**Kick-off: refillable soap dispenser for the washbasin**

Our bathroom range lacks a liquid-soap dispenser for hotels and homes. It stands beside the basin. The user presses its top with one hand and catches the soap in the other. It should look like smoked cut crystal with polished gold fittings, and the soap level should show dimly. We plan for 200,000 a year.

**Use**
- It holds at least 300 ml with everything fitted.
- A full press gives 0.8 to 1.5 ml and takes no more than 35 N with ordinary hand soap. The top comes back by itself.
- A dry dispenser gives soap within 8 presses.
- The outlet turns to any direction, and soap falls at least 10 mm outside the body.
- It sees about 20 presses a day for three years, with wet hands and soap on every surface. Nothing may rust.

**Size and mass**
- Height is at most 195 mm, to fit under a mirror shelf. The body is at most 85 mm across.
- Empty mass is 230 to 350 g, so that it stands firm but is easy to lift.

**Loads**
- It survives a 60 N press, also with the outlet blocked.
- With the body held, it survives 10 N sideways on the top, or 10 N in any direction at the outlet's end.

**Refilling**
- The user unscrews the top part by hand. The joint follows the 28/400 standard, so that either half can be replaced. Neck: 27.4 mm over the thread, 25 mm at its root, pitch 4.23 mm. Cap: 27.9 ±0.2 mm at the thread's root, 25.5 ±0.2 mm at its crest.
- The joint stays tight, and its thread holds a closing torque of 1.4 N m.

Materials, processes and suppliers are open.

---

**What the basin asks for**

Two demands pull against each other. The dispenser has to be heavy and look like crystal and gold, yet a light press must work it. I take the hard press as the main load case: 60 N straight down, once against the lower stop and once against trapped soap. The others are 10 N sideways on the top, 10 N at the end of a long, thin outlet, and 1.4 N m on the neck.

**Weight in the body, work in the neck**

I choose a blown glass bottle, bought from a glassworks, at 245 g. The same 98 cm³ of wall in PET would weigh 132 g. To reach 230 g with 20 g of fittings, PET needs 156 cm³. That is possible at the 85 mm limit, but the wall then averages nearly 4 mm, cools slowly and still scratches. Glass gives the weight and the look together.

The bottle is 74 mm across its facet points. Ten diamonds go round it in staggered rows, as low pyramids. Up to about 48° from each of the mould's two seams, the groove flanks that face the seam would lock the glass in, so they must be eased. Their slopes still have to be worked out with the glassworks, so that the pattern looks even all round. The model doesn't have this easing. The wall runs from 1.9 mm under the grooves to 4 mm at the points. The inside is 66 mm across, so the straight part holds about 330 ml (π/4 × 6.6² × 9.65 cm). Shoulder and neck add roughly what the pump displaces.

The pump hangs in the neck, whose bore is 19 mm. I want about 1.15 ml a stroke. An 8 mm bore would need 23 mm of travel. That fits under the shelf, but puts the head 11 mm higher above its guide. A 14 mm bore needs only 7.5 mm, but each bar of soap resistance then costs the hand 15 N instead of 10 N. I settle on 11.3 mm and 11.5 mm: 100 mm² × 11.5 mm = 1.15 ml.

**Moving soap one way and air the other**

Two 4 mm glass balls serve as valves, each on a cone at 35° to its axis, with 1.5 mm of lift. They close by weight and don't corrode. One sits in the housing's floor, the other in the top of the hollow stem. Pressing shuts the lower ball and sends soap up the stem; the return stroke shuts the upper one and draws soap in past the lower.

The piston has two lips. Pressure spreads the lower one against the bore, and suction spreads the upper one. Both are 11.5 mm across, so each starts at least 0.1 mm tight a side. LDPE keeps them supple. The housing is PP, with a polished bore that tapers only 0.1° where the lips run.

Air must replace the soap. A 1.5 mm hole in the housing opens above the piston. At rest the stem's shoulder closes the way to it, by bearing on the underside of the chaplet, the bush that caps the housing. That contact is also the upper stop. At the bottom, the stem's foot lands on the spring seat's post. This happens 1 mm before the head would touch the collar, so the collar never takes the blow.

The spring is 304 stainless, because it works in soap: 0.9 mm wire, 8.4 mm outside, 12 active coils. Its rate is 70,000 × 0.9⁴ / (8 × 7.5³ × 12) = 1.13 N/mm. Fitted at 27 mm from 38 mm free, it pushes with 12.5 N at rest and 25.5 N pressed. A softer preload would lighten the press, but I estimate 7 to 9 N of lip drag when dry, and the head still has to rise.

**Gold that never meets a thread**

Turned brass would look right, but head, sleeve and spout would each need several set-ups, 200,000 times a year. I mould them and the collar in ABS and metallise them one by one under vacuum. Bores and cemented seats stay bare.

I keep the neck thread out of the gold collar. A tightened thread pulls on its piece for years, and in soap ABS may stress-crack under that pull; PP stands it. So a hidden PP closure carries the thread, and the collar is pressed over it. Seventy-two fine teeth turn the two together.

The thread's crest is 25.5 mm and overlaps the neck's thread by 0.95 mm a side. Our moulding shop has no unscrewing core. It strips threads off a plain one, by about 5% of the diameter, which would leave the crest at 26.3 mm, 0.6 mm outside its tolerance. So the closure goes to a moulder with an unscrewing core, though the mould costs more and runs slower. Above the neck the thread runs out into a 25.4 mm bore, so that the core can turn out, and the teeth keep the piece from turning with it.

The closure draws the housing's flange onto a foam gasket, 1.5 mm thick and squeezed by 0.4 mm. It turns freely on the housing until it is tight.

**A long outlet on a small head**

The spout reaches 49.4 mm from the axis and bends down by 7°. Its spigot passes through the head's wall and on into the sleeve, 10.7 mm in all. A flat keeps the nose pointing down and opens the bore to the sleeve's duct. At the head's wall the spout is 6 mm across with a 3.3 mm bore. There 10 N gives 10 × 41.7 / 19.2 = 22 MPa, about half of what ABS bears.

**Making and assembling**

All the plastic pieces are injection moulded, except the dip tube, which is extruded. The gasket is die-cut and the spring coiled. Bottle and balls are bought.

1. The inlet ball drops into the housing, followed by the spring on its seat.
2. The piston is pushed onto the stem, and both go in on top of the spring.
3. The closure is laid over the housing's rim. The chaplet snaps on, traps it and preloads the spring.
4. The collar is pressed over the closure.
5. Sleeve, head and spout are cemented together. With the outlet ball in place, they are pressed onto the stem, which the post backs up.
6. Gasket and dip tube go on from below, and the pump is screwed onto the bottle.

**Check against the brief**

- Volume, 200,000 a year: missed for now, as the bottle's grooves would lock in its mould beside the seams. All other processes suit it. Not costed.
- Look: smoked glass and metallised gold. To be judged on first pieces, as is whether the soap level shows through the smoked wall.
- Capacity: met, about 330 ml.
- Height and body: met, 173.8 mm and 74 mm.
- Mass: met, about 265 g (245 g of bottle, 20 g of fittings).
- Dose: met by swept volume, 1.15 ml.
- Press: to be tested. The spring takes 25.5 N, and I estimate 31 N in all with ordinary soap. The first dry strokes may reach 36 N, as the bore narrows downward and the lips drag more there, and a thick soap that doesn't thin as it flows needs a slow press. To bring the dry strokes under 35 N too, the spring must get 14 active coils and 39.8 mm of free length, which saves 1.9 N at the same preload. The model still has 12 coils.
- Return: to be tested. The spring has 12.5 N left at the top, against the estimated dry drag of 7 to 9 N.
- Priming: to be tested. The passages hold under 5.5 ml, or about five strokes.
- Outlet: met. It turns without end, and the hole's near edge lies 12 mm outside the body.
- 60 N press: met on the post by calculation. Its contact face is about 8 mm², so it bears 7 MPa, where HDPE yields at about 25 MPa. With a blocked outlet the soap reaches (60 − 12.5) / 100 = 0.5 MPa, and the housing's 0.9 mm wall carries about 3 MPa, a tenth of what PP bears. Whether the sleeve's fit on the stem and the spout's cement stay tight at that pressure is to be tested.
- 10 N on the top: met, about 5 MPa in the stem, whose PP yields at about 30 MPa.
- 10 N at the outlet's end: met, but the spout would bend for good at about 18 N. That is the price of a slim one.
- 28/400: missed by 0.06 mm at one end of the cap's thread root. Neck and pitch conform, and so does the cap's crest, at 25.5 mm. The root is 27.8 mm at mid-height, but 1° of draft narrows it to 27.64 mm at the top, where 27.7 mm is the least. An unscrewing core needs no draft, so before release the root must be made straight, at 27.8 mm. The model still has the taper.
- 1.4 N m and a tight joint: to be tested. I estimate that even a 26.3 mm crest would jump only at 4 N m or more, but at about 2.3 N m on the smallest neck with soapy faces. The 25.5 mm crest reaches 0.4 mm deeper a side. Whether a soapy hand can unscrew the smooth 32 mm collar has to be tried too; if not, it needs grip ribs.
- Three years of use: to be tested, above all for lips that relax or stress-crack and for the gold coat under soapy hands. The press fits also keep the ABS of sleeve and collar stretched, the sleeve by up to 0.1 mm on a 7.4 mm stem top that soap wets. Its lasting stress must be worked out before release, and the fit eased if soap could crack it. Nothing in the soap can rust: it meets only plastics, glass and stainless steel.

One more trade-off is the dip tube's slanted end. It can't seal against the floor, but it draws air once the soap is about 5 mm deep, so some 17 ml waits for the next refill.

design.py (build123d, millimetres) builds the pieces and their assembly, and ends with product, the parts list, where each made piece names the folder of its shop programs. Its other words: bodies: what moves as one, the first standing still; joins: how the copies of a body hold; joints: a tree, each at 0 in the pose drawn; holds_by: the pair that keeps a setting, or hand, or load; flexible: thin and springy; stops: copies that meet at the end of a range; springs: their two ends; order: each copy with the way it comes from, and how far; show: about six seconds of the product at work; comes_out: pulls right out; yearly: how many are made in a year; spec: the ratings, loads, sizes and flows of such a product; turn: leaves its place by turning; lead: screwed in along its way.

FILE: design.py
"""Soap dispenser: a faceted glass bottle with a gold, two-ball piston pump."""

from math import cos, radians, sin, sqrt, tan

from build123d import *


DRAFT = 0.6  # degrees
GRIP, ABS_GRIP = 0.2, 0.1  # interference of push fits in PE or PP, and in ABS, on the diameter
RING_H, RING_W = 0.15, 1.2  # the ring that locks a push fit
SLIP = 0.05  # play of slip fits and cemented seats, on the diameter
LEAD_IN = 0.2
SINK = 0.2  # how far threads and facets reach into the wall that carries them
PLAY = 0.3  # running clearance, on the diameter
WALL, DECK, ROOT_R = 0.9, 1.2, 0.25  # walls, floors and inside corners of the inner mouldings
STROKE, OVERRUN = 11.5, 1  # sweeps 1.15 ml; what bore and well have to spare beyond it

# Bottle
BODY_D, GROOVE_D, POINT_D, BAND_D = 74, 69.8, 71.4, 73
BASE_T, CORNER_R, BAND_Z, SHOULDER_Z, NECK_Z = 7, 4, 103, 106, 112.3
DIAMONDS, ROWS, FIRST_ROW, ROW_PITCH, GROOVE_W = 10, 8, 1, 15, 2
KNURLS, KNURL_RING_D, KNURL_L, KNURL_W, KNURL_H = 100, 63, 3, 1, 0.3
INSIDE_D, INSIDE_R, SHOULDER_T, PUNT_D, PUNT_TOP_D, PUNT_H = 66, 4, 2.5, 58, 50, 1.5

# Neck finish GPI 28/400 and its closure
NECK_T, NECK_E, NECK_BORE, NECK_H, PITCH, FLANK = 27.4, 25, 19, 10.2, 4.23, 30
NECK_CREST_W, THREAD_DOWN = 1, 2.2
ROOT_D, CREST_W, CREST_R, THREAD_ARC, EDGE_DOWN = 27.8, 0.8, 0.2, 780, 9.1
CREST_D, SEAT_BORE = 25.5, 25.4  # the bore above the thread is no wider than its crest, so that the core screws out
CLOSURE_D, CLOSURE_DECK, CLOSURE_HOLE, CLOSURE_RING_UP, CLOSURE_DRAFT = 30.2, 2, 18, 1.2, 1
CROWN_D, CROWN_BORE, TEETH, TOOTH_H, TOOTH_RAMP, TOOTH_PLAY = 29.4, 26.2, 72, 0.6, 1.5, 0.1
GASKET_D, GASKET_HOLE, GASKET_T, SQUEEZE = 24.8, 16.3, 1.5, 0.4

# Collar
COLLAR_D, COLLAR_H, COLLAR_Z, COLLAR_HOLE, EDGE_R = 32, 22, 112.5, 12.2, 0.5

# Sleeve, head and spout
SLEEVE_D, SLEEVE_SHOWN = 11.2, 12.5
SLEEVE_SUNK, LAND_D, LAND_L, SEAL_L, DUCT_D, DUCT_RIB_GAP = 11, 11.5, 9, 4, 5, 2.6
HEAD_D, HEAD_H, TOP_D, TOP_T, TOP_RISE, FLARE_H = 15, 26.8, 18.6, 0.9, 0.4, 1.8
ROOF_T = 2.2
SPOUT_UP, KNEE_X, KNEE_R, DROOP, NOSE_L = 20.5, 32, 30, 7, 17.5
SPOUT_D, KNEE_D, TIP_D = 6, 5.3, 4.3
SPIGOT_X, KEY_L, KEY_DEPTH, KNEE_BORE, NOSE_BORE = -3, 4.5, 2, 2.8, 2.4

# Housing and chaplet
BORE, BORE_DRAFT = 11.3, 0.1  # polished and all but parallel where the lips run
FLANGE_D, FLANGE_T, MOUTH_D, RIM_D, RIM_H = 25, 1.6, 15.2, 17.8, 8
THROAT_DOWN, THROAT_L, VENT_D, VENT_DOWN = 14.5, 2.5, 1.5, 4
WELL_D, WELL_BORE, GUIDE_RIBS, GUIDE_RIB_W, PLUG_L = 14.2, 11.9, 5, 0.6, 1.6
SNAP, SNAP_UP, SNAP_H, SNAP_ANGLE = 0.35, 5.4, 1.2, 40  # the catching flank's angle to the axis lets the bead strip off its core

# Stem, piston, valves and spring
STEM_D, STEM_BORE, STEM_POCKET_D, STEM_L, STEM_RING_DOWN, SHOULDER_D, FOOT_D, FOOT_TAPER = 8.2, 4.3, 5.6, 37, 2.5, 10.2, 6.2, 4
PISTON_D, HUB_D, WEB_T, SKIRT_L, SKIRT_T, LIP_D, LIP_FLARE, LIP_H, LIP_T = 11, 7.8, 1.5, 2.5, 0.8, 11.5, 1.5, 0.2, 0.3
BALL_D, BALL_PLAY, BALL_LIFT, PORT_D, SEAT_ANGLE, POCKET_D, BALL_RIBS, BAR_W = 4, 0.5, 1.5, 2.8, 35, 6, 4, 1
WIRE, SPRING_D, COILS, SPRING_FREE, SPRING_L = 0.9, 8.4, 12, 38, 27
CAGE_D, CAGE_FLANGE_D, BAR_H, NOTCH_W, NOTCH_H = 6.3, 10.5, 2, 1.2, 2.5

# Dip tube, drawn without the curl that it keeps from the coil
TUBE_D, TUBE_WALL, TUBE_SLANT, TUBE_GAP, SOCKET_L = 6.4, 0.8, 30, 2, 7

# Heights above the floor
RIM_Z = NECK_Z + NECK_H
FLANGE_Z = RIM_Z + GASKET_T - SQUEEZE
DECK_Z = FLANGE_Z + FLANGE_T
CLOSURE_Z = RIM_Z - EDGE_DOWN
CROWN_Z = DECK_Z + CLOSURE_DECK
CROWN_H = COLLAR_Z + COLLAR_H - DECK - CROWN_Z
CHAPLET_Z = FLANGE_Z + RIM_H
CHAPLET_EDGE_Z = CROWN_Z + PLAY
SLEEVE_Z = COLLAR_Z + COLLAR_H - SLEEVE_SUNK
HEAD_Z = COLLAR_Z + COLLAR_H + SLEEVE_SHOWN
SPOUT_Z = HEAD_Z + SPOUT_UP
STEM_Z = SLEEVE_Z - STROKE - OVERRUN - DECK
STEM_TOP_Z = STEM_Z + STEM_L
LIP_SPAN = WEB_T + 2 * SKIRT_L
PISTON_Z = FLANGE_Z - THROAT_DOWN - THROAT_L - OVERRUN - LIP_SPAN / 2  # both lips stay in the bore
HUB_H = STEM_Z - DECK - PISTON_Z
SPRING_Z = PISTON_Z - WEB_T / 2 - SPRING_L
FLOOR_Z = SPRING_Z - WALL
CAGE_H = WALL + SPRING_L - STROKE

# Both valves are alike: a ball lies in a cone, BALL_LIFT under its stop
BALL_DOWN = BALL_LIFT + BALL_D / 2
PORT_DOWN = BALL_DOWN + BALL_D / 2 / sin(radians(SEAT_ANGLE)) - PORT_D / 2 / tan(radians(SEAT_ANGLE))
OUTLET_Z = STEM_TOP_Z + (BALL_D - sqrt(BALL_D**2 - DUCT_RIB_GAP**2)) / 2  # the lifted ball's top, between the sleeve's ribs
TUBE_Z = FLOOR_Z - PORT_DOWN - WALL
TUBE_L = TUBE_Z - BASE_T - TUBE_GAP - TUBE_D / 2 * tan(radians(TUBE_SLANT))

NOSE = Plane((KNEE_X, 0, 0), x_dir=(0, 1, 0), z_dir=(cos(radians(DROOP)), 0, -sin(radians(DROOP))))
UP = (Align.CENTER, Align.CENTER, Align.MIN)
DOWN = (Align.CENTER, Align.CENTER, Align.MAX)


def lean(length, draft=DRAFT):
    """What draft takes off a radius over this length."""
    return length * tan(radians(draft))


def inside_corners(builder):
    return builder.edges().filter_by(GeomType.CIRCLE).filter_by(lambda edge: edge.is_interior)


def ring(r, z, high):
    """A low V-shaped ring that stands out from the radius r, or in from it if high is negative."""
    with BuildPart() as bead:
        with BuildSketch(Plane.XZ):
            Polygon((r - high, z - RING_W), (r + high, z), (r - high, z + RING_W), align=None)
        revolve(axis=Axis.Z)
    return bead.part


def thread(foot_r, crest_r, crest_w, z, arc):
    """A round-crested ridge along the neck's right-handed helix, which starts on +X at the height z."""
    foot_w = crest_w + 2 * abs(foot_r - crest_r) * tan(radians(FLANK))
    with BuildPart() as ridge:
        with BuildLine() as path:
            Helix(PITCH, PITCH * arc / 360, NECK_E / 2)
        with BuildSketch(Plane.XZ) as section:
            Polygon((foot_r, -foot_w / 2), (crest_r, -crest_w / 2), (crest_r, crest_w / 2), (foot_r, foot_w / 2), align=None)
            fillet(section.vertices().filter_by_position(Axis.X, crest_r - SINK, crest_r + SINK), CREST_R)
        sweep(path=path.line, is_frenet=True)
    return Pos(0, 0, z) * ridge.part


def serration(d):
    """The fine V teeth by which the collar turns the closure, in whatever position they meet."""
    with BuildPart() as teeth:
        with BuildSketch():
            Polygon(*[Vector(d / 2 - k % 2 * TOOTH_H, 0).rotate(Axis.Z, k * 180 / TEETH) for k in range(2 * TEETH)], align=None)
        extrude(amount=CROWN_H, taper=DRAFT)
    return teeth.part


def valve_pocket(d):
    """The room for a ball, down from its top when lifted: four guide ribs, a conical seat and the port."""
    r = d / 2 - lean(PORT_DOWN)
    cone = (r - PORT_D / 2) / tan(radians(SEAT_ANGLE))
    rib = (BALL_D + BALL_PLAY) / 2
    with BuildPart() as pocket:
        with BuildSketch(Plane.XZ):
            Polygon((0, 0), (d / 2, 0), (r, cone - PORT_DOWN), (PORT_D / 2, -PORT_DOWN), (PORT_D / 2, -PORT_DOWN - WALL), (0, -PORT_DOWN - WALL), align=None)
        revolve(axis=Axis.Z)
        with BuildSketch(Plane.XY.offset(-PORT_DOWN)):
            with PolarLocations(rib + 1, BALL_RIBS, start_angle=45):
                Rectangle(2, WALL)
        extrude(amount=PORT_DOWN - BALL_LIFT / 2, taper=DRAFT, mode=Mode.SUBTRACT)
    return pocket.part


def diamond():
    """A low pyramid on +X, whose bevelled edges form the grooves."""
    def corners(r, inset):
        half = radians(180 / DIAMONDS) - inset / r
        high = ROW_PITCH * half / radians(180 / DIAMONDS)
        return [(r, 0, high), (r, 0, -high), (r * cos(half), r * sin(half), 0), (r * cos(half), -r * sin(half), 0)]

    with BuildPart() as stud:
        ConvexPolyhedron([(BODY_D / 2, 0, 0), *corners(POINT_D / 2, GROOVE_W / 2), *corners(GROOVE_D / 2 - SINK, SINK / 2)])
    return stud.part


def make_bottle():
    stud, groove, band, blank = diamond(), GROOVE_D / 2, BAND_D / 2, BODY_D / 2 + 0.1
    with BuildPart() as bottle:
        with BuildSketch(Plane.XZ):  # wall, and the smooth band under the shoulder
            Polygon((0, 0), (groove, 0), (groove, BAND_Z - band + groove), (band, BAND_Z), (band, RIM_Z), (0, RIM_Z), align=None)
        revolve(axis=Axis.Z)
        with Locations([Pos(0, 0, FIRST_ROW + row * ROW_PITCH) * Rot(0, 0, row * 180 / DIAMONDS) for row in range(ROWS)]):
            with PolarLocations(0, DIAMONDS):
                add(stud)
        with BuildSketch(Plane.XZ) as outside:  # heel, shoulder and neck trim the pattern
            Polygon((0, PUNT_H), (PUNT_TOP_D / 2, PUNT_H), (PUNT_D / 2, KNURL_H), (blank, KNURL_H), (blank, SHOULDER_Z), (NECK_E / 2, NECK_Z), (NECK_E / 2, RIM_Z), (0, RIM_Z), align=None)
            fillet(outside.vertices().group_by(Axis.X)[-1], CORNER_R)
        revolve(axis=Axis.Z, mode=Mode.INTERSECT)
        with BuildSketch(Plane.XZ) as inside:
            Polygon((0, BASE_T), (INSIDE_D / 2, BASE_T), (INSIDE_D / 2, SHOULDER_Z - SHOULDER_T), (NECK_BORE / 2, NECK_Z - SHOULDER_T), (NECK_BORE / 2, RIM_Z), (0, RIM_Z), align=None)
            fillet(inside.vertices().group_by(Axis.X)[-1], INSIDE_R)
        revolve(axis=Axis.Z, mode=Mode.SUBTRACT)
        with PolarLocations(KNURL_RING_D / 2, KNURLS):  # standing ring
            Box(KNURL_L, KNURL_W, 2 * KNURL_H, align=UP)
        add(thread(NECK_E / 2 - SINK, NECK_T / 2, NECK_CREST_W, RIM_Z - THREAD_DOWN - PITCH, 360))
    return bottle.part


def make_gasket():
    with BuildPart() as gasket:
        with BuildSketch():
            Circle(GASKET_D / 2)
            Circle(GASKET_HOLE / 2, mode=Mode.SUBTRACT)
        extrude(amount=GASKET_T)
    return gasket.part


def make_closure():
    """Origin: the lower edge."""
    under, deck, r, root = DECK_Z - CLOSURE_Z, CROWN_Z - CLOSURE_Z, CLOSURE_D / 2, ROOT_D / 2
    flanks = (NECK_CREST_W + CREST_W) / 2 + (NECK_T - CREST_D) / 2 * tan(radians(FLANK))
    ridge = thread(root + SINK, CREST_D / 2, CREST_W, EDGE_DOWN - THREAD_DOWN - PITCH - flanks, THREAD_ARC)
    crown, lock = serration(CROWN_D), ring(r - lean(CLOSURE_RING_UP, CLOSURE_DRAFT), CLOSURE_RING_UP, RING_H)
    with BuildPart() as closure:
        Cone(r, r - lean(deck, CLOSURE_DRAFT), deck, align=UP)
        with Locations((0, 0, deck)):  # the collar's roof seats on this crown
            add(crown)
            Cone(CROWN_BORE / 2, CROWN_BORE / 2 + lean(CROWN_H), CROWN_H, align=UP, mode=Mode.SUBTRACT)
        fillet(inside_corners(closure), ROOT_R)
        Cone(root + lean(EDGE_DOWN / 2, CLOSURE_DRAFT), root - lean(EDGE_DOWN / 2, CLOSURE_DRAFT), EDGE_DOWN, align=UP, mode=Mode.SUBTRACT)
        Cone(SEAT_BORE / 2 + lean(EDGE_DOWN), SEAT_BORE / 2 - lean(under - EDGE_DOWN), under, align=UP, mode=Mode.SUBTRACT)  # room for gasket and flange
        with Locations(Pos(0, 0, under) * Rot(180, 0, 0)):  # centres on the housing's rim
            CounterSinkHole(CLOSURE_HOLE / 2, RIM_D / 2 + ROOT_R, CLOSURE_DECK, 90)
        add(lock)
        add(ridge)  # continuous 28/400 thread, whose flank bears under the neck's
    return closure.part


def make_collar():
    """Origin: the lower edge."""
    crown, roof, up = CROWN_Z - COLLAR_Z, COLLAR_H - DECK, CLOSURE_Z + CLOSURE_RING_UP - COLLAR_Z
    r, tips = (COLLAR_D + lean(COLLAR_H)) / 2, (CROWN_D + PLAY) / 2 - TOOTH_H
    seat = (CLOSURE_D - ABS_GRIP) / 2 - lean(CLOSURE_RING_UP, CLOSURE_DRAFT)
    groove, teeth = ring(seat, up, RING_H), serration(CROWN_D + TOOTH_PLAY)
    with BuildPart() as collar:
        Cone(r, r - lean(COLLAR_H), COLLAR_H, align=UP)
        fillet(collar.edges().sort_by(Axis.Z)[-1], EDGE_R)
        with BuildSketch(Plane.XZ):  # seat for the closure; the ramp points the teeth, which mesh before the seat grips
            Polygon((0, 0), (seat + lean(up, CLOSURE_DRAFT), 0), (seat - lean(crown - up, CLOSURE_DRAFT), crown), (tips, crown + TOOTH_RAMP), (tips - lean(CROWN_H - TOOTH_RAMP), roof), (0, roof), align=None)
        revolve(axis=Axis.Z, mode=Mode.SUBTRACT)
        Hole(COLLAR_HOLE / 2)
        fillet(collar.edges(Select.LAST).filter_by(GeomType.CIRCLE), EDGE_R / 2)
        add(groove, mode=Mode.SUBTRACT)
        with Locations((0, 0, crown)):
            add(teeth, mode=Mode.SUBTRACT)
    return collar.part


def make_housing():
    """Origin: the underside of the flange."""
    floor, stop = FLOOR_Z - FLANGE_Z, TUBE_Z - FLANGE_Z
    throat, end = -THROAT_DOWN - THROAT_L, stop - SOCKET_L
    rim, mouth, bore, socket = RIM_D / 2, MOUTH_D / 2, BORE / 2, (TUBE_D - GRIP) / 2
    run = LIP_SPAN + STROKE + 2 * OVERRUN
    waist, last = mouth - lean(THROAT_DOWN + RIM_H), bore - lean(run, BORE_DRAFT)
    low = last - lean(throat - run - floor)
    pocket, barb = valve_pocket(POCKET_D), ring(socket + lean(SOCKET_L / 2), stop - SOCKET_L / 2, -RING_H)
    with BuildPart() as housing:
        with BuildSketch(Plane.XZ):  # rim, flange, barrel and tail
            Polygon((0, RIM_H), (rim - SNAP, RIM_H), (rim, RIM_H - 3 * SNAP), (rim, FLANGE_T), (FLANGE_D / 2, FLANGE_T), (FLANGE_D / 2, 0),
                    (waist + WALL + lean(THROAT_DOWN), 0), (waist + WALL, -THROAT_DOWN - WALL / 2), (low + WALL + lean(throat - floor), throat - WALL / 2), (low + WALL, floor - WALL),
                    (socket + WALL + 2 * lean(floor - end), floor - WALL), (socket + WALL + lean(floor - end), end), (0, end), align=None)
        revolve(axis=Axis.Z)
        fillet(inside_corners(housing), ROOT_R)
        with BuildSketch(Plane.XZ) as inside:  # mouth and bore
            Polygon((0, RIM_H), (mouth, RIM_H), (waist, -THROAT_DOWN), (bore, throat), (last, throat - run), (low, floor), (0, floor), align=None)
            fillet(inside.vertices().group_by(Axis.Y)[0].sort_by(Axis.X)[-1], ROOT_R)
        revolve(axis=Axis.Z, mode=Mode.SUBTRACT)
        with BuildSketch(Plane.XZ):
            Polygon((0, stop), (socket, stop), (socket + lean(SOCKET_L), end + 2 * LEAD_IN), (socket + LEAD_IN, end), (0, end), align=None)  # tube socket
            with Locations((rim, SNAP_UP)):  # groove for the chaplet's bead
                Polygon((0, -SNAP_H - SNAP), (0, SNAP / tan(radians(SNAP_ANGLE))), (-SNAP, 0), (-SNAP, -SNAP_H), align=None)
        revolve(axis=Axis.Z, mode=Mode.SUBTRACT)
        add(barb)  # bites the dip tube
        with Locations((0, 0, floor)):
            add(pocket, mode=Mode.SUBTRACT)
        with Locations(Plane.YZ * Pos(0, -VENT_DOWN)):
            Cylinder(VENT_D / 2, rim, align=UP, mode=Mode.SUBTRACT)
    return housing.part


def guide_rib(length):
    """One of the parallel ribs that guide the sleeve's land, with a lead-in at its top; air passes between them."""
    with BuildPart() as rib:
        with BuildSketch(Plane.XZ), Locations(((LAND_D + PLAY) / 2, DECK)):
            Polygon((0, -length), (WALL / 2, -length), (WALL / 2, 0), (0, -WALL / 2), align=None)
        extrude(amount=GUIDE_RIB_W / 2, both=True)
    return rib.part


def make_chaplet():
    """Origin: the face that sits on the housing's rim."""
    end, edge, bead = STEM_Z - CHAPLET_Z, CHAPLET_EDGE_Z - CHAPLET_Z, SNAP_UP - RIM_H
    well, plug, rim, flank = WELL_D / 2, (MOUTH_D + GRIP) / 2, RIM_D / 2, SNAP + lean(-bead)
    rib = guide_rib(-end)
    with BuildPart() as chaplet:
        with BuildSketch(Plane.XZ):  # skirt with its snap bead
            Polygon((0, 0), (rim, 0), (rim - SNAP + flank, bead + flank / tan(radians(SNAP_ANGLE))), (rim - SNAP, bead), (rim + lean(-edge), edge),
                    (rim + WALL + 2 * lean(DECK - edge), edge), (rim + WALL, DECK), (0, DECK), align=None)
        revolve(axis=Axis.Z)
        with BuildSketch(Plane.XZ):  # a plug seals the housing's mouth, so that the vent opens only past the stem's shoulder
            Polygon((0, 0), (plug, 0), (plug - lean(PLUG_L), -PLUG_L), (well, -PLUG_L - WALL), (well - lean(-end), end), (0, end), align=None)
        revolve(axis=Axis.Z)
        with Locations((0, 0, DECK)):  # well; its floor guides the stem and is its upper stop
            Cone(WELL_BORE / 2, WELL_BORE / 2 + lean(-end), -end, align=DOWN, mode=Mode.SUBTRACT)
        fillet(chaplet.edges().filter_by_position(Axis.Z, -ROOT_R, ROOT_R).sort_by(SortBy.RADIUS)[-1], ROOT_R)
        with PolarLocations(0, GUIDE_RIBS):
            add(rib)
        Hole((STEM_D + PLAY) / 2)
    return chaplet.part


def make_stem():
    """Origin: the shoulder that stops against the chaplet."""
    outlet, up, stem, bore = OUTLET_Z - STEM_Z, STEM_L - STEM_RING_DOWN, STEM_D / 2, STEM_BORE / 2
    port, foot = outlet - PORT_DOWN - WALL, DECK + HUB_H + WEB_T / 2
    pocket, lock, length = valve_pocket(STEM_POCKET_D), ring(stem - lean(up), up, RING_H / 2), port + foot
    with BuildPart() as rod:
        Cone(stem, stem - lean(STEM_L), STEM_L, align=UP)
        Cylinder(SHOULDER_D / 2, DECK, align=DOWN)
        Cone(FOOT_D / 2, FOOT_D / 2 + lean(foot), foot, align=DOWN)  # carries the piston
        chamfer(rod.edges().sort_by(Axis.Z)[-1], LEAD_IN)
        tip = rod.faces().sort_by(Axis.Z)[0]  # tapers clear of the piston's web, so that the fit swells the hub and not the waist
        chamfer(tip.edges(), LEAD_IN, FOOT_TAPER, reference=tip)
        add(lock)
        with Locations((0, 0, port)):
            Cone(bore, bore - lean(length), length, align=DOWN, mode=Mode.SUBTRACT)
        with Locations((0, 0, outlet)):
            add(pocket, mode=Mode.SUBTRACT)
    return rod.part


def make_piston():
    """Origin: the middle of the web. Pressure spreads the lower lip against the bore, and suction the upper one."""
    r, lip, web, end = PISTON_D / 2, LIP_D / 2, WEB_T / 2, LIP_SPAN / 2
    hem, hole = r + lean(end), (FOOT_D - GRIP) / 2
    with BuildPart() as piston:
        with BuildSketch(Plane.XZ):  # half the web, and a flared skirt that ends in a feathered lip
            Polygon((0, 0), (r, 0), (hem, end - LIP_FLARE), (lip, end - LIP_H), (lip, end), (lip - LIP_T, end),
                    (hem - SKIRT_T, end - LIP_FLARE), (r - SKIRT_T, web), (0, web), align=None)
        revolve(axis=Axis.Z)
        mirror(about=Plane.XY)
        Cone(HUB_D / 2 + lean(HUB_H), HUB_D / 2, HUB_H, align=UP)  # the spring holds this hub against the stem's shoulder
        fillet(inside_corners(piston).filter_by(lambda edge: edge.radius < r - ROOT_R), ROOT_R)  # roots of hub and skirts
        with Locations((0, 0, -web)):
            Cone(hole, hole + lean(web + HUB_H), web + HUB_H, align=UP, mode=Mode.SUBTRACT)
    return piston.part


def make_spring_seat():
    """Origin: the face on the housing's floor. Its post ends the stroke, and backs the stem while the head is pressed on."""
    r = CAGE_D / 2
    with BuildPart() as seat:
        Cylinder(CAGE_FLANGE_D / 2, WALL, align=UP)
        Cone(r, r - lean(CAGE_H), CAGE_H, align=UP)
        chamfer(seat.edges().sort_by(Axis.Z)[-1], LEAD_IN)
        Cone(r - WALL - 2 * lean(CAGE_H), r - WALL - lean(CAGE_H), CAGE_H, align=UP, mode=Mode.SUBTRACT)
        Box(BAR_W, CAGE_D - WALL, BAR_H, align=UP)  # stops the inlet ball
        with Locations((0, 0, CAGE_H)):  # lets soap pass while the stem stands on the post
            Box(CAGE_D, NOTCH_W, NOTCH_H, align=DOWN, mode=Mode.SUBTRACT)
    return seat.part


def make_spring():
    with BuildPart() as spring:
        Cylinder(SPRING_D / 2, SPRING_L, align=UP)
        Hole(SPRING_D / 2 - WIRE)
    return spring.part


def make_ball():
    with BuildPart() as ball:
        Sphere(BALL_D / 2)
    return ball.part

def make_dip_tube():
    """Origin: the upper end."""
    with BuildPart() as tube:
        Cylinder(TUBE_D / 2, TUBE_L + TUBE_D, align=DOWN)
        Hole(TUBE_D / 2 - TUBE_WALL)
        split(bisect_by=Plane.XY.offset(-TUBE_L).rotated((0, -TUBE_SLANT, 0)))
    return tube.part


def spigot(d):
    """The spout's root. Its flat keeps the nose pointing down, and opens the bore to the sleeve's duct."""
    with BuildPart() as root:
        with BuildSketch(Plane.YZ.offset(SPIGOT_X)):
            Circle(d / 2)
        extrude(amount=TOP_D / 2 - SPIGOT_X)
        with Locations((SPIGOT_X, 0, KEY_DEPTH - d / 2)):
            Box(2 * KEY_L, d, d, align=DOWN, mode=Mode.SUBTRACT)
    return root.part

def make_sleeve():
    """Origin: the lower end. It runs up to the head's roof, and holds the spout across its top."""
    top, stop, spout = HEAD_Z + HEAD_H - ROOF_T - SLEEVE_Z, STEM_TOP_Z - SLEEVE_Z, SPOUT_Z - SLEEVE_Z
    r, land, stem, seal = SLEEVE_D / 2, LAND_D / 2, (STEM_D + SLIP) / 2 - lean(STEM_L), (STEM_D - ABS_GRIP) / 2 - lean(STEM_L)
    groove, socket = ring(seal + lean(STEM_RING_DOWN), stop - STEM_RING_DOWN, RING_H / 2), spigot(SPOUT_D + SLIP)
    with BuildPart() as sleeve:
        with BuildSketch(Plane.XZ):  # only the land runs in the guide, and it stays under the collar
            Polygon((0, 0), (land - lean(LAND_L), 0), (land, LAND_L), (r, LAND_L + LEAD_IN), (r - lean(top - LAND_L), top), (0, top), align=None)
        revolve(axis=Axis.Z)
        chamfer([sleeve.edges().sort_by(Axis.Z)[k] for k in (0, -1)], EDGE_R)
        with BuildSketch(Plane.XZ):  # the socket sheathes the stem and is tight only at its top
            Polygon((0, 0), (stem + lean(stop), 0), (stem + lean(SEAL_L + WALL), stop - SEAL_L - WALL), (seal + lean(SEAL_L), stop - SEAL_L), (seal, stop), (0, stop), align=None)
        revolve(axis=Axis.Z, mode=Mode.SUBTRACT)
        add(groove, mode=Mode.SUBTRACT)
        with BuildSketch(Plane.XY.offset(stop)):  # duct, whose ribs stop the outlet ball
            Circle(DUCT_D / 2)
            with GridLocations(0, DUCT_D, 1, 2):
                Rectangle(BAR_W, DUCT_D - DUCT_RIB_GAP, mode=Mode.SUBTRACT)
        extrude(amount=spout - stop, taper=DRAFT, mode=Mode.SUBTRACT)
        with Locations((0, 0, spout)):
            add(socket, mode=Mode.SUBTRACT)
    return sleeve.part


def make_head():
    """Origin: the lower edge."""
    rim, rim_r = HEAD_H - TOP_RISE - TOP_T, (TOP_D - TOP_T) / 2
    neck = (HEAD_D / 2 + lean(rim - FLARE_H), rim - FLARE_H)
    roof, socket = HEAD_H - ROOF_T, (SLEEVE_D + SLIP) / 2 - lean(HEAD_Z - SLEEVE_Z - LAND_L)
    with BuildPart() as head:
        with BuildSketch(Plane.XZ) as outline:
            with BuildLine():
                side = Polyline((0, HEAD_H), (0, 0), (HEAD_D / 2, 0), neck)
                TangentArc(neck, (rim_r, rim), tangent=side % 1)
                ThreePointArc((rim_r, rim), (TOP_D / 2, rim + TOP_T / 2), (rim_r, rim + TOP_T))
                TangentArc((0, HEAD_H), (rim_r, rim + TOP_T), tangent=(1, 0))
            make_face()
            fillet(outline.vertices().group_by(Axis.Y)[0].sort_by(Axis.X)[-1], EDGE_R)
        revolve(axis=Axis.Z)
        Cone(socket, socket - lean(roof), roof, align=UP, mode=Mode.SUBTRACT)
        fillet(head.edges().filter_by_position(Axis.Z, roof - SINK, roof + SINK), EDGE_R)
        with Locations(Plane.YZ * Pos(0, SPOUT_UP)):
            Cylinder((SPOUT_D + SLIP) / 2, TOP_D, align=UP, mode=Mode.SUBTRACT)
    return head.part


def spout_bore():
    """The bore of the spout's level part, from the spigot's end to just past the knee."""
    length = KNEE_X + WALL - SPIGOT_X
    with BuildPart() as bore:
        with Locations(Plane.YZ.offset(SPIGOT_X)):
            Cone(KNEE_BORE / 2 + lean(length), KNEE_BORE / 2, length, align=UP)
    return bore.part


def make_spout(drilled=True):
    """Origin: where its axis meets the head's."""
    half, root, bore = KNEE_R * tan(radians(DROOP / 2)), spigot(SPOUT_D), spout_bore()
    with BuildPart() as spout:
        add(root)
        chamfer(spout.faces().sort_by(Axis.X)[0].edges().filter_by(GeomType.CIRCLE), LEAD_IN)
        with Locations(Plane.YZ.offset(TOP_D / 2)):
            Cone(SPOUT_D / 2, KNEE_D / 2, KNEE_X - half - TOP_D / 2, align=UP)
        revolve(spout.faces().sort_by(Axis.X)[-1], Axis((KNEE_X - half, 0, -KNEE_R), (0, 1, 0)), DROOP)
        with Locations(NOSE.offset(half)):
            Cone(KNEE_D / 2, TIP_D / 2, NOSE_L - half, align=UP)
        fillet(spout.faces().sort_by(Axis.X)[-1].edges(), EDGE_R / 2)
        add(bore, mode=Mode.SUBTRACT)
        if drilled:
            with Locations(NOSE):  # the nose's bore, on its own axis
                Cylinder(NOSE_BORE / 2, NOSE_L, align=UP, mode=Mode.SUBTRACT)
    return spout.part


if __name__ == "__main__":
    assembly = Compound(children=[
        make_bottle(),  # Bottle-1
        Pos(0, 0, FLANGE_Z - GASKET_T) * make_gasket(),  # Gasket-1
        Pos(0, 0, FLANGE_Z) * make_housing(),  # Housing-1
        Pos(0, 0, TUBE_Z) * make_dip_tube(),  # Dip tube-1
        Pos(0, 0, FLOOR_Z - BALL_DOWN) * make_ball(),  # Inlet ball-1
        Pos(0, 0, FLOOR_Z) * make_spring_seat(),  # Spring seat-1
        Pos(0, 0, SPRING_Z) * make_spring(),  # Spring-1
        Pos(0, 0, PISTON_Z) * make_piston(),  # Piston-1
        Pos(0, 0, STEM_Z) * make_stem(),  # Stem-1
        Pos(0, 0, OUTLET_Z - BALL_DOWN) * make_ball(),  # Outlet ball-1
        Pos(0, 0, CLOSURE_Z) * make_closure(),  # Closure-1
        Pos(0, 0, CHAPLET_Z) * make_chaplet(),  # Chaplet-1
        Pos(0, 0, COLLAR_Z) * make_collar(),  # Collar-1
        Pos(0, 0, SLEEVE_Z) * make_sleeve(),  # Sleeve-1
        Pos(0, 0, HEAD_Z) * make_head(),  # Head-1
        Pos(0, 0, SPOUT_Z) * make_spout(),  # Spout-1
    ])

Z = [0, 0, 1]
product = {
    "name": "Faceted glass soap dispenser",
    "yearly": 200000,
    "pieces": {
        "Bottle": {"bought": "glass bottle 330 ml, diamond facets, neck 28/400", "material": "glass", "finish": "smoked glass", "grams": 245},
        "Gasket": {"folder": "gasket", "material": "foam", "finish": "white foam"},  # closed-cell PE foam
        "Housing": {"folder": "housing", "material": "PP", "finish": "light grey plastic"},
        "Dip tube": {"folder": "dip_tube", "material": "LDPE", "finish": "light grey plastic"},
        "Inlet ball": {"bought": "glass ball 4 mm", "material": "glass", "finish": "clear", "grams": 0.08},
        "Spring seat": {"folder": "spring_seat", "material": "HDPE", "finish": "white plastic"},
        "Spring": {"folder": "spring", "material": "stainless steel 304", "finish": "stainless steel"},
        "Piston": {"folder": "piston", "material": "LDPE", "finish": "white plastic", "flexible": True},  # a double lip seal
        "Stem": {"folder": "stem", "material": "PP", "finish": "white plastic"},
        "Outlet ball": {"bought": "glass ball 4 mm", "material": "glass", "finish": "clear", "grams": 0.08},
        "Closure": {"folder": "closure", "material": "PP", "finish": "white plastic"},
        "Chaplet": {"folder": "chaplet", "material": "PP", "finish": "white plastic"},
        "Collar": {"folder": "collar", "material": "ABS", "finish": "gold"},
        "Sleeve": {"folder": "sleeve", "material": "ABS", "finish": "gold"},
        "Head": {"folder": "head", "material": "ABS", "finish": "gold"},
        "Spout": {"folder": "spout", "material": "ABS", "finish": "gold"},
    },
    "bodies": {
        "bottle": ["Bottle-1"],
        "cap": ["Closure-1", "Collar-1"],
        "pump": ["Housing-1", "Gasket-1", "Dip tube-1", "Spring seat-1", "Spring-1", "Chaplet-1"],
        "plunger": ["Stem-1", "Piston-1", "Sleeve-1", "Head-1", "Spout-1"],
        "inlet ball": ["Inlet ball-1"],
        "outlet ball": ["Outlet ball-1"],
    },
    "joins": [
        ["Chaplet-1", "Housing-1", "snap"],  # its plug is also a push fit in the housing's mouth
        ["Collar-1", "Closure-1", "press"],
        ["Gasket-1", "Housing-1", "press"],  # stretched over the barrel
        ["Dip tube-1", "Housing-1", "press"],
        ["Piston-1", "Stem-1", "press"],
        ["Sleeve-1", "Stem-1", "press"],
        ["Head-1", "Sleeve-1", "glue"],  # metallised one by one, then solvent-cemented on their bare seats
        ["Spout-1", "Head-1", "glue"],
        ["Spout-1", "Sleeve-1", "glue"],
    ],
    "joints": [
        {"name": "refill", "type": "screw", "on": "bottle", "moves": "cap", "at": [0, 0, RIM_Z], "axis": Z, "pitch": PITCH, "range": [0, 360], "comes_out": True, "holds_by": ["Gasket-1", "Bottle-1"]},
        # The closure turns on the housing until it is screwed tight
        {"name": "swivel", "type": "hinge", "on": "cap", "moves": "pump", "at": [0, 0, DECK_Z], "axis": Z, "holds_by": ["Housing-1", "Closure-1"]},
        # The head turns without end
        {"name": "press", "type": "turn-slide", "on": "pump", "moves": "plunger", "at": [0, 0, SLEEVE_Z], "axis": Z, "range": {"slide": [-STROKE, 0], "turn": [-180, 180]}},
        # The balls lie loose between their ribs and also roll
        {"name": "inlet", "type": "slide", "on": "pump", "moves": "inlet ball", "at": [0, 0, FLOOR_Z - BALL_DOWN], "axis": Z, "range": [0, BALL_LIFT], "holds_by": "load"},
        {"name": "outlet", "type": "slide", "on": "plunger", "moves": "outlet ball", "at": [0, 0, OUTLET_Z - BALL_DOWN], "axis": Z, "range": [0, BALL_LIFT], "holds_by": "load"},
    ],
    "stops": [
        {"joint": "press.slide", "at": 0, "between": ["Stem-1", "Chaplet-1"]},
        {"joint": "press.slide", "at": -STROKE, "between": ["Stem-1", "Spring seat-1"]},
        {"joint": "inlet", "at": 0, "between": ["Inlet ball-1", "Housing-1"]},
        {"joint": "inlet", "at": BALL_LIFT, "between": ["Inlet ball-1", "Spring seat-1"]},
        {"joint": "outlet", "at": 0, "between": ["Outlet ball-1", "Stem-1"]},
        {"joint": "outlet", "at": BALL_LIFT, "between": ["Outlet ball-1", "Sleeve-1"]},
    ],
    "springs": [{"copy": "Spring-1", "from": ["pump", [0, 0, SPRING_Z]], "to": ["plunger", [0, 0, SPRING_Z + SPRING_L]]}],
    "order": [
        {"group": "head", "steps": [{"put": ["Head-1"]}, {"put": ["Sleeve-1"], "from": [0, 0, -1], "travel": 30}, {"put": ["Spout-1"], "from": [1, 0, 0], "travel": 15}]},
        {"group": "spring", "steps": [{"put": ["Spring seat-1"]}, {"put": ["Spring-1"], "from": Z, "travel": 20}]},
        {"group": "piston", "steps": [{"put": ["Stem-1"]}, {"put": ["Piston-1"], "from": [0, 0, -1], "travel": 10}]},
        {"group": "pump", "steps": [
            {"put": ["Housing-1"]},
            {"put": ["Inlet ball-1"], "from": Z, "travel": 65},
            {"put": ["@spring"], "from": Z, "travel": 60},
            {"put": ["@piston"], "from": Z, "travel": 35},
            {"put": ["Outlet ball-1"], "from": Z, "travel": 10},
            {"put": ["Closure-1"], "from": Z, "travel": 40},
            {"put": ["Chaplet-1"], "from": Z, "travel": 40},
            {"put": ["Collar-1"], "from": Z, "travel": 40},
            {"put": ["@head"], "from": Z, "travel": 25},
            {"put": ["Gasket-1"], "from": [0, 0, -1], "travel": 65},
            {"put": ["Dip tube-1"], "from": [0, 0, -1], "travel": 15},
        ]},
        {"put": ["Bottle-1"]},
        {"put": ["@pump"], "path": [[0, 0, PITCH], [0, 0, 115]], "lead": PITCH, "at": [0, 0, RIM_Z]},
    ],
    "show": [
        {"move": {"outlet": BALL_LIFT}, "seconds": 0.1},
        {"move": {"press.slide": -STROKE}, "seconds": 1},
        {"move": {"outlet": 0, "inlet": BALL_LIFT}, "seconds": 0.2},
        {"move": {"press.slide": 0}, "seconds": 1},
        {"move": {"inlet": 0, "press.turn": -60}, "seconds": 1},
        {"move": {"outlet": BALL_LIFT}, "seconds": 0.1},
        {"move": {"press.slide": -STROKE}, "seconds": 0.8},
        {"move": {"outlet": 0, "inlet": BALL_LIFT}, "seconds": 0.2},
        {"move": {"press.slide": 0}, "seconds": 0.8},
        {"move": {"inlet": 0, "press.turn": 0}, "seconds": 0.8},
    ],
    "spec": {
        "size": [None, BODY_D, HEAD_Z + HEAD_H],
        "loads": [{"on": "Head-1", "newtons": 60, "way": [0, 0, -1], "at": [0, 0, HEAD_Z + HEAD_H]}, {"in": "Housing-1", "bar": 5}],  # a hard press; the same on a clogged spout
        "flows": [{"of": "liquid soap", "bar": 2, "in": [0, 0, TUBE_Z - TUBE_L + TUBE_D / 2], "out": list(NOSE.offset(NOSE_L - 1).origin + (0, 0, SPOUT_Z)),
                   "open": {"inlet": BALL_LIFT, "outlet": BALL_LIFT}, "shut": {"inlet": 0, "outlet": 0}, "bore": 1.5}],
    },
}
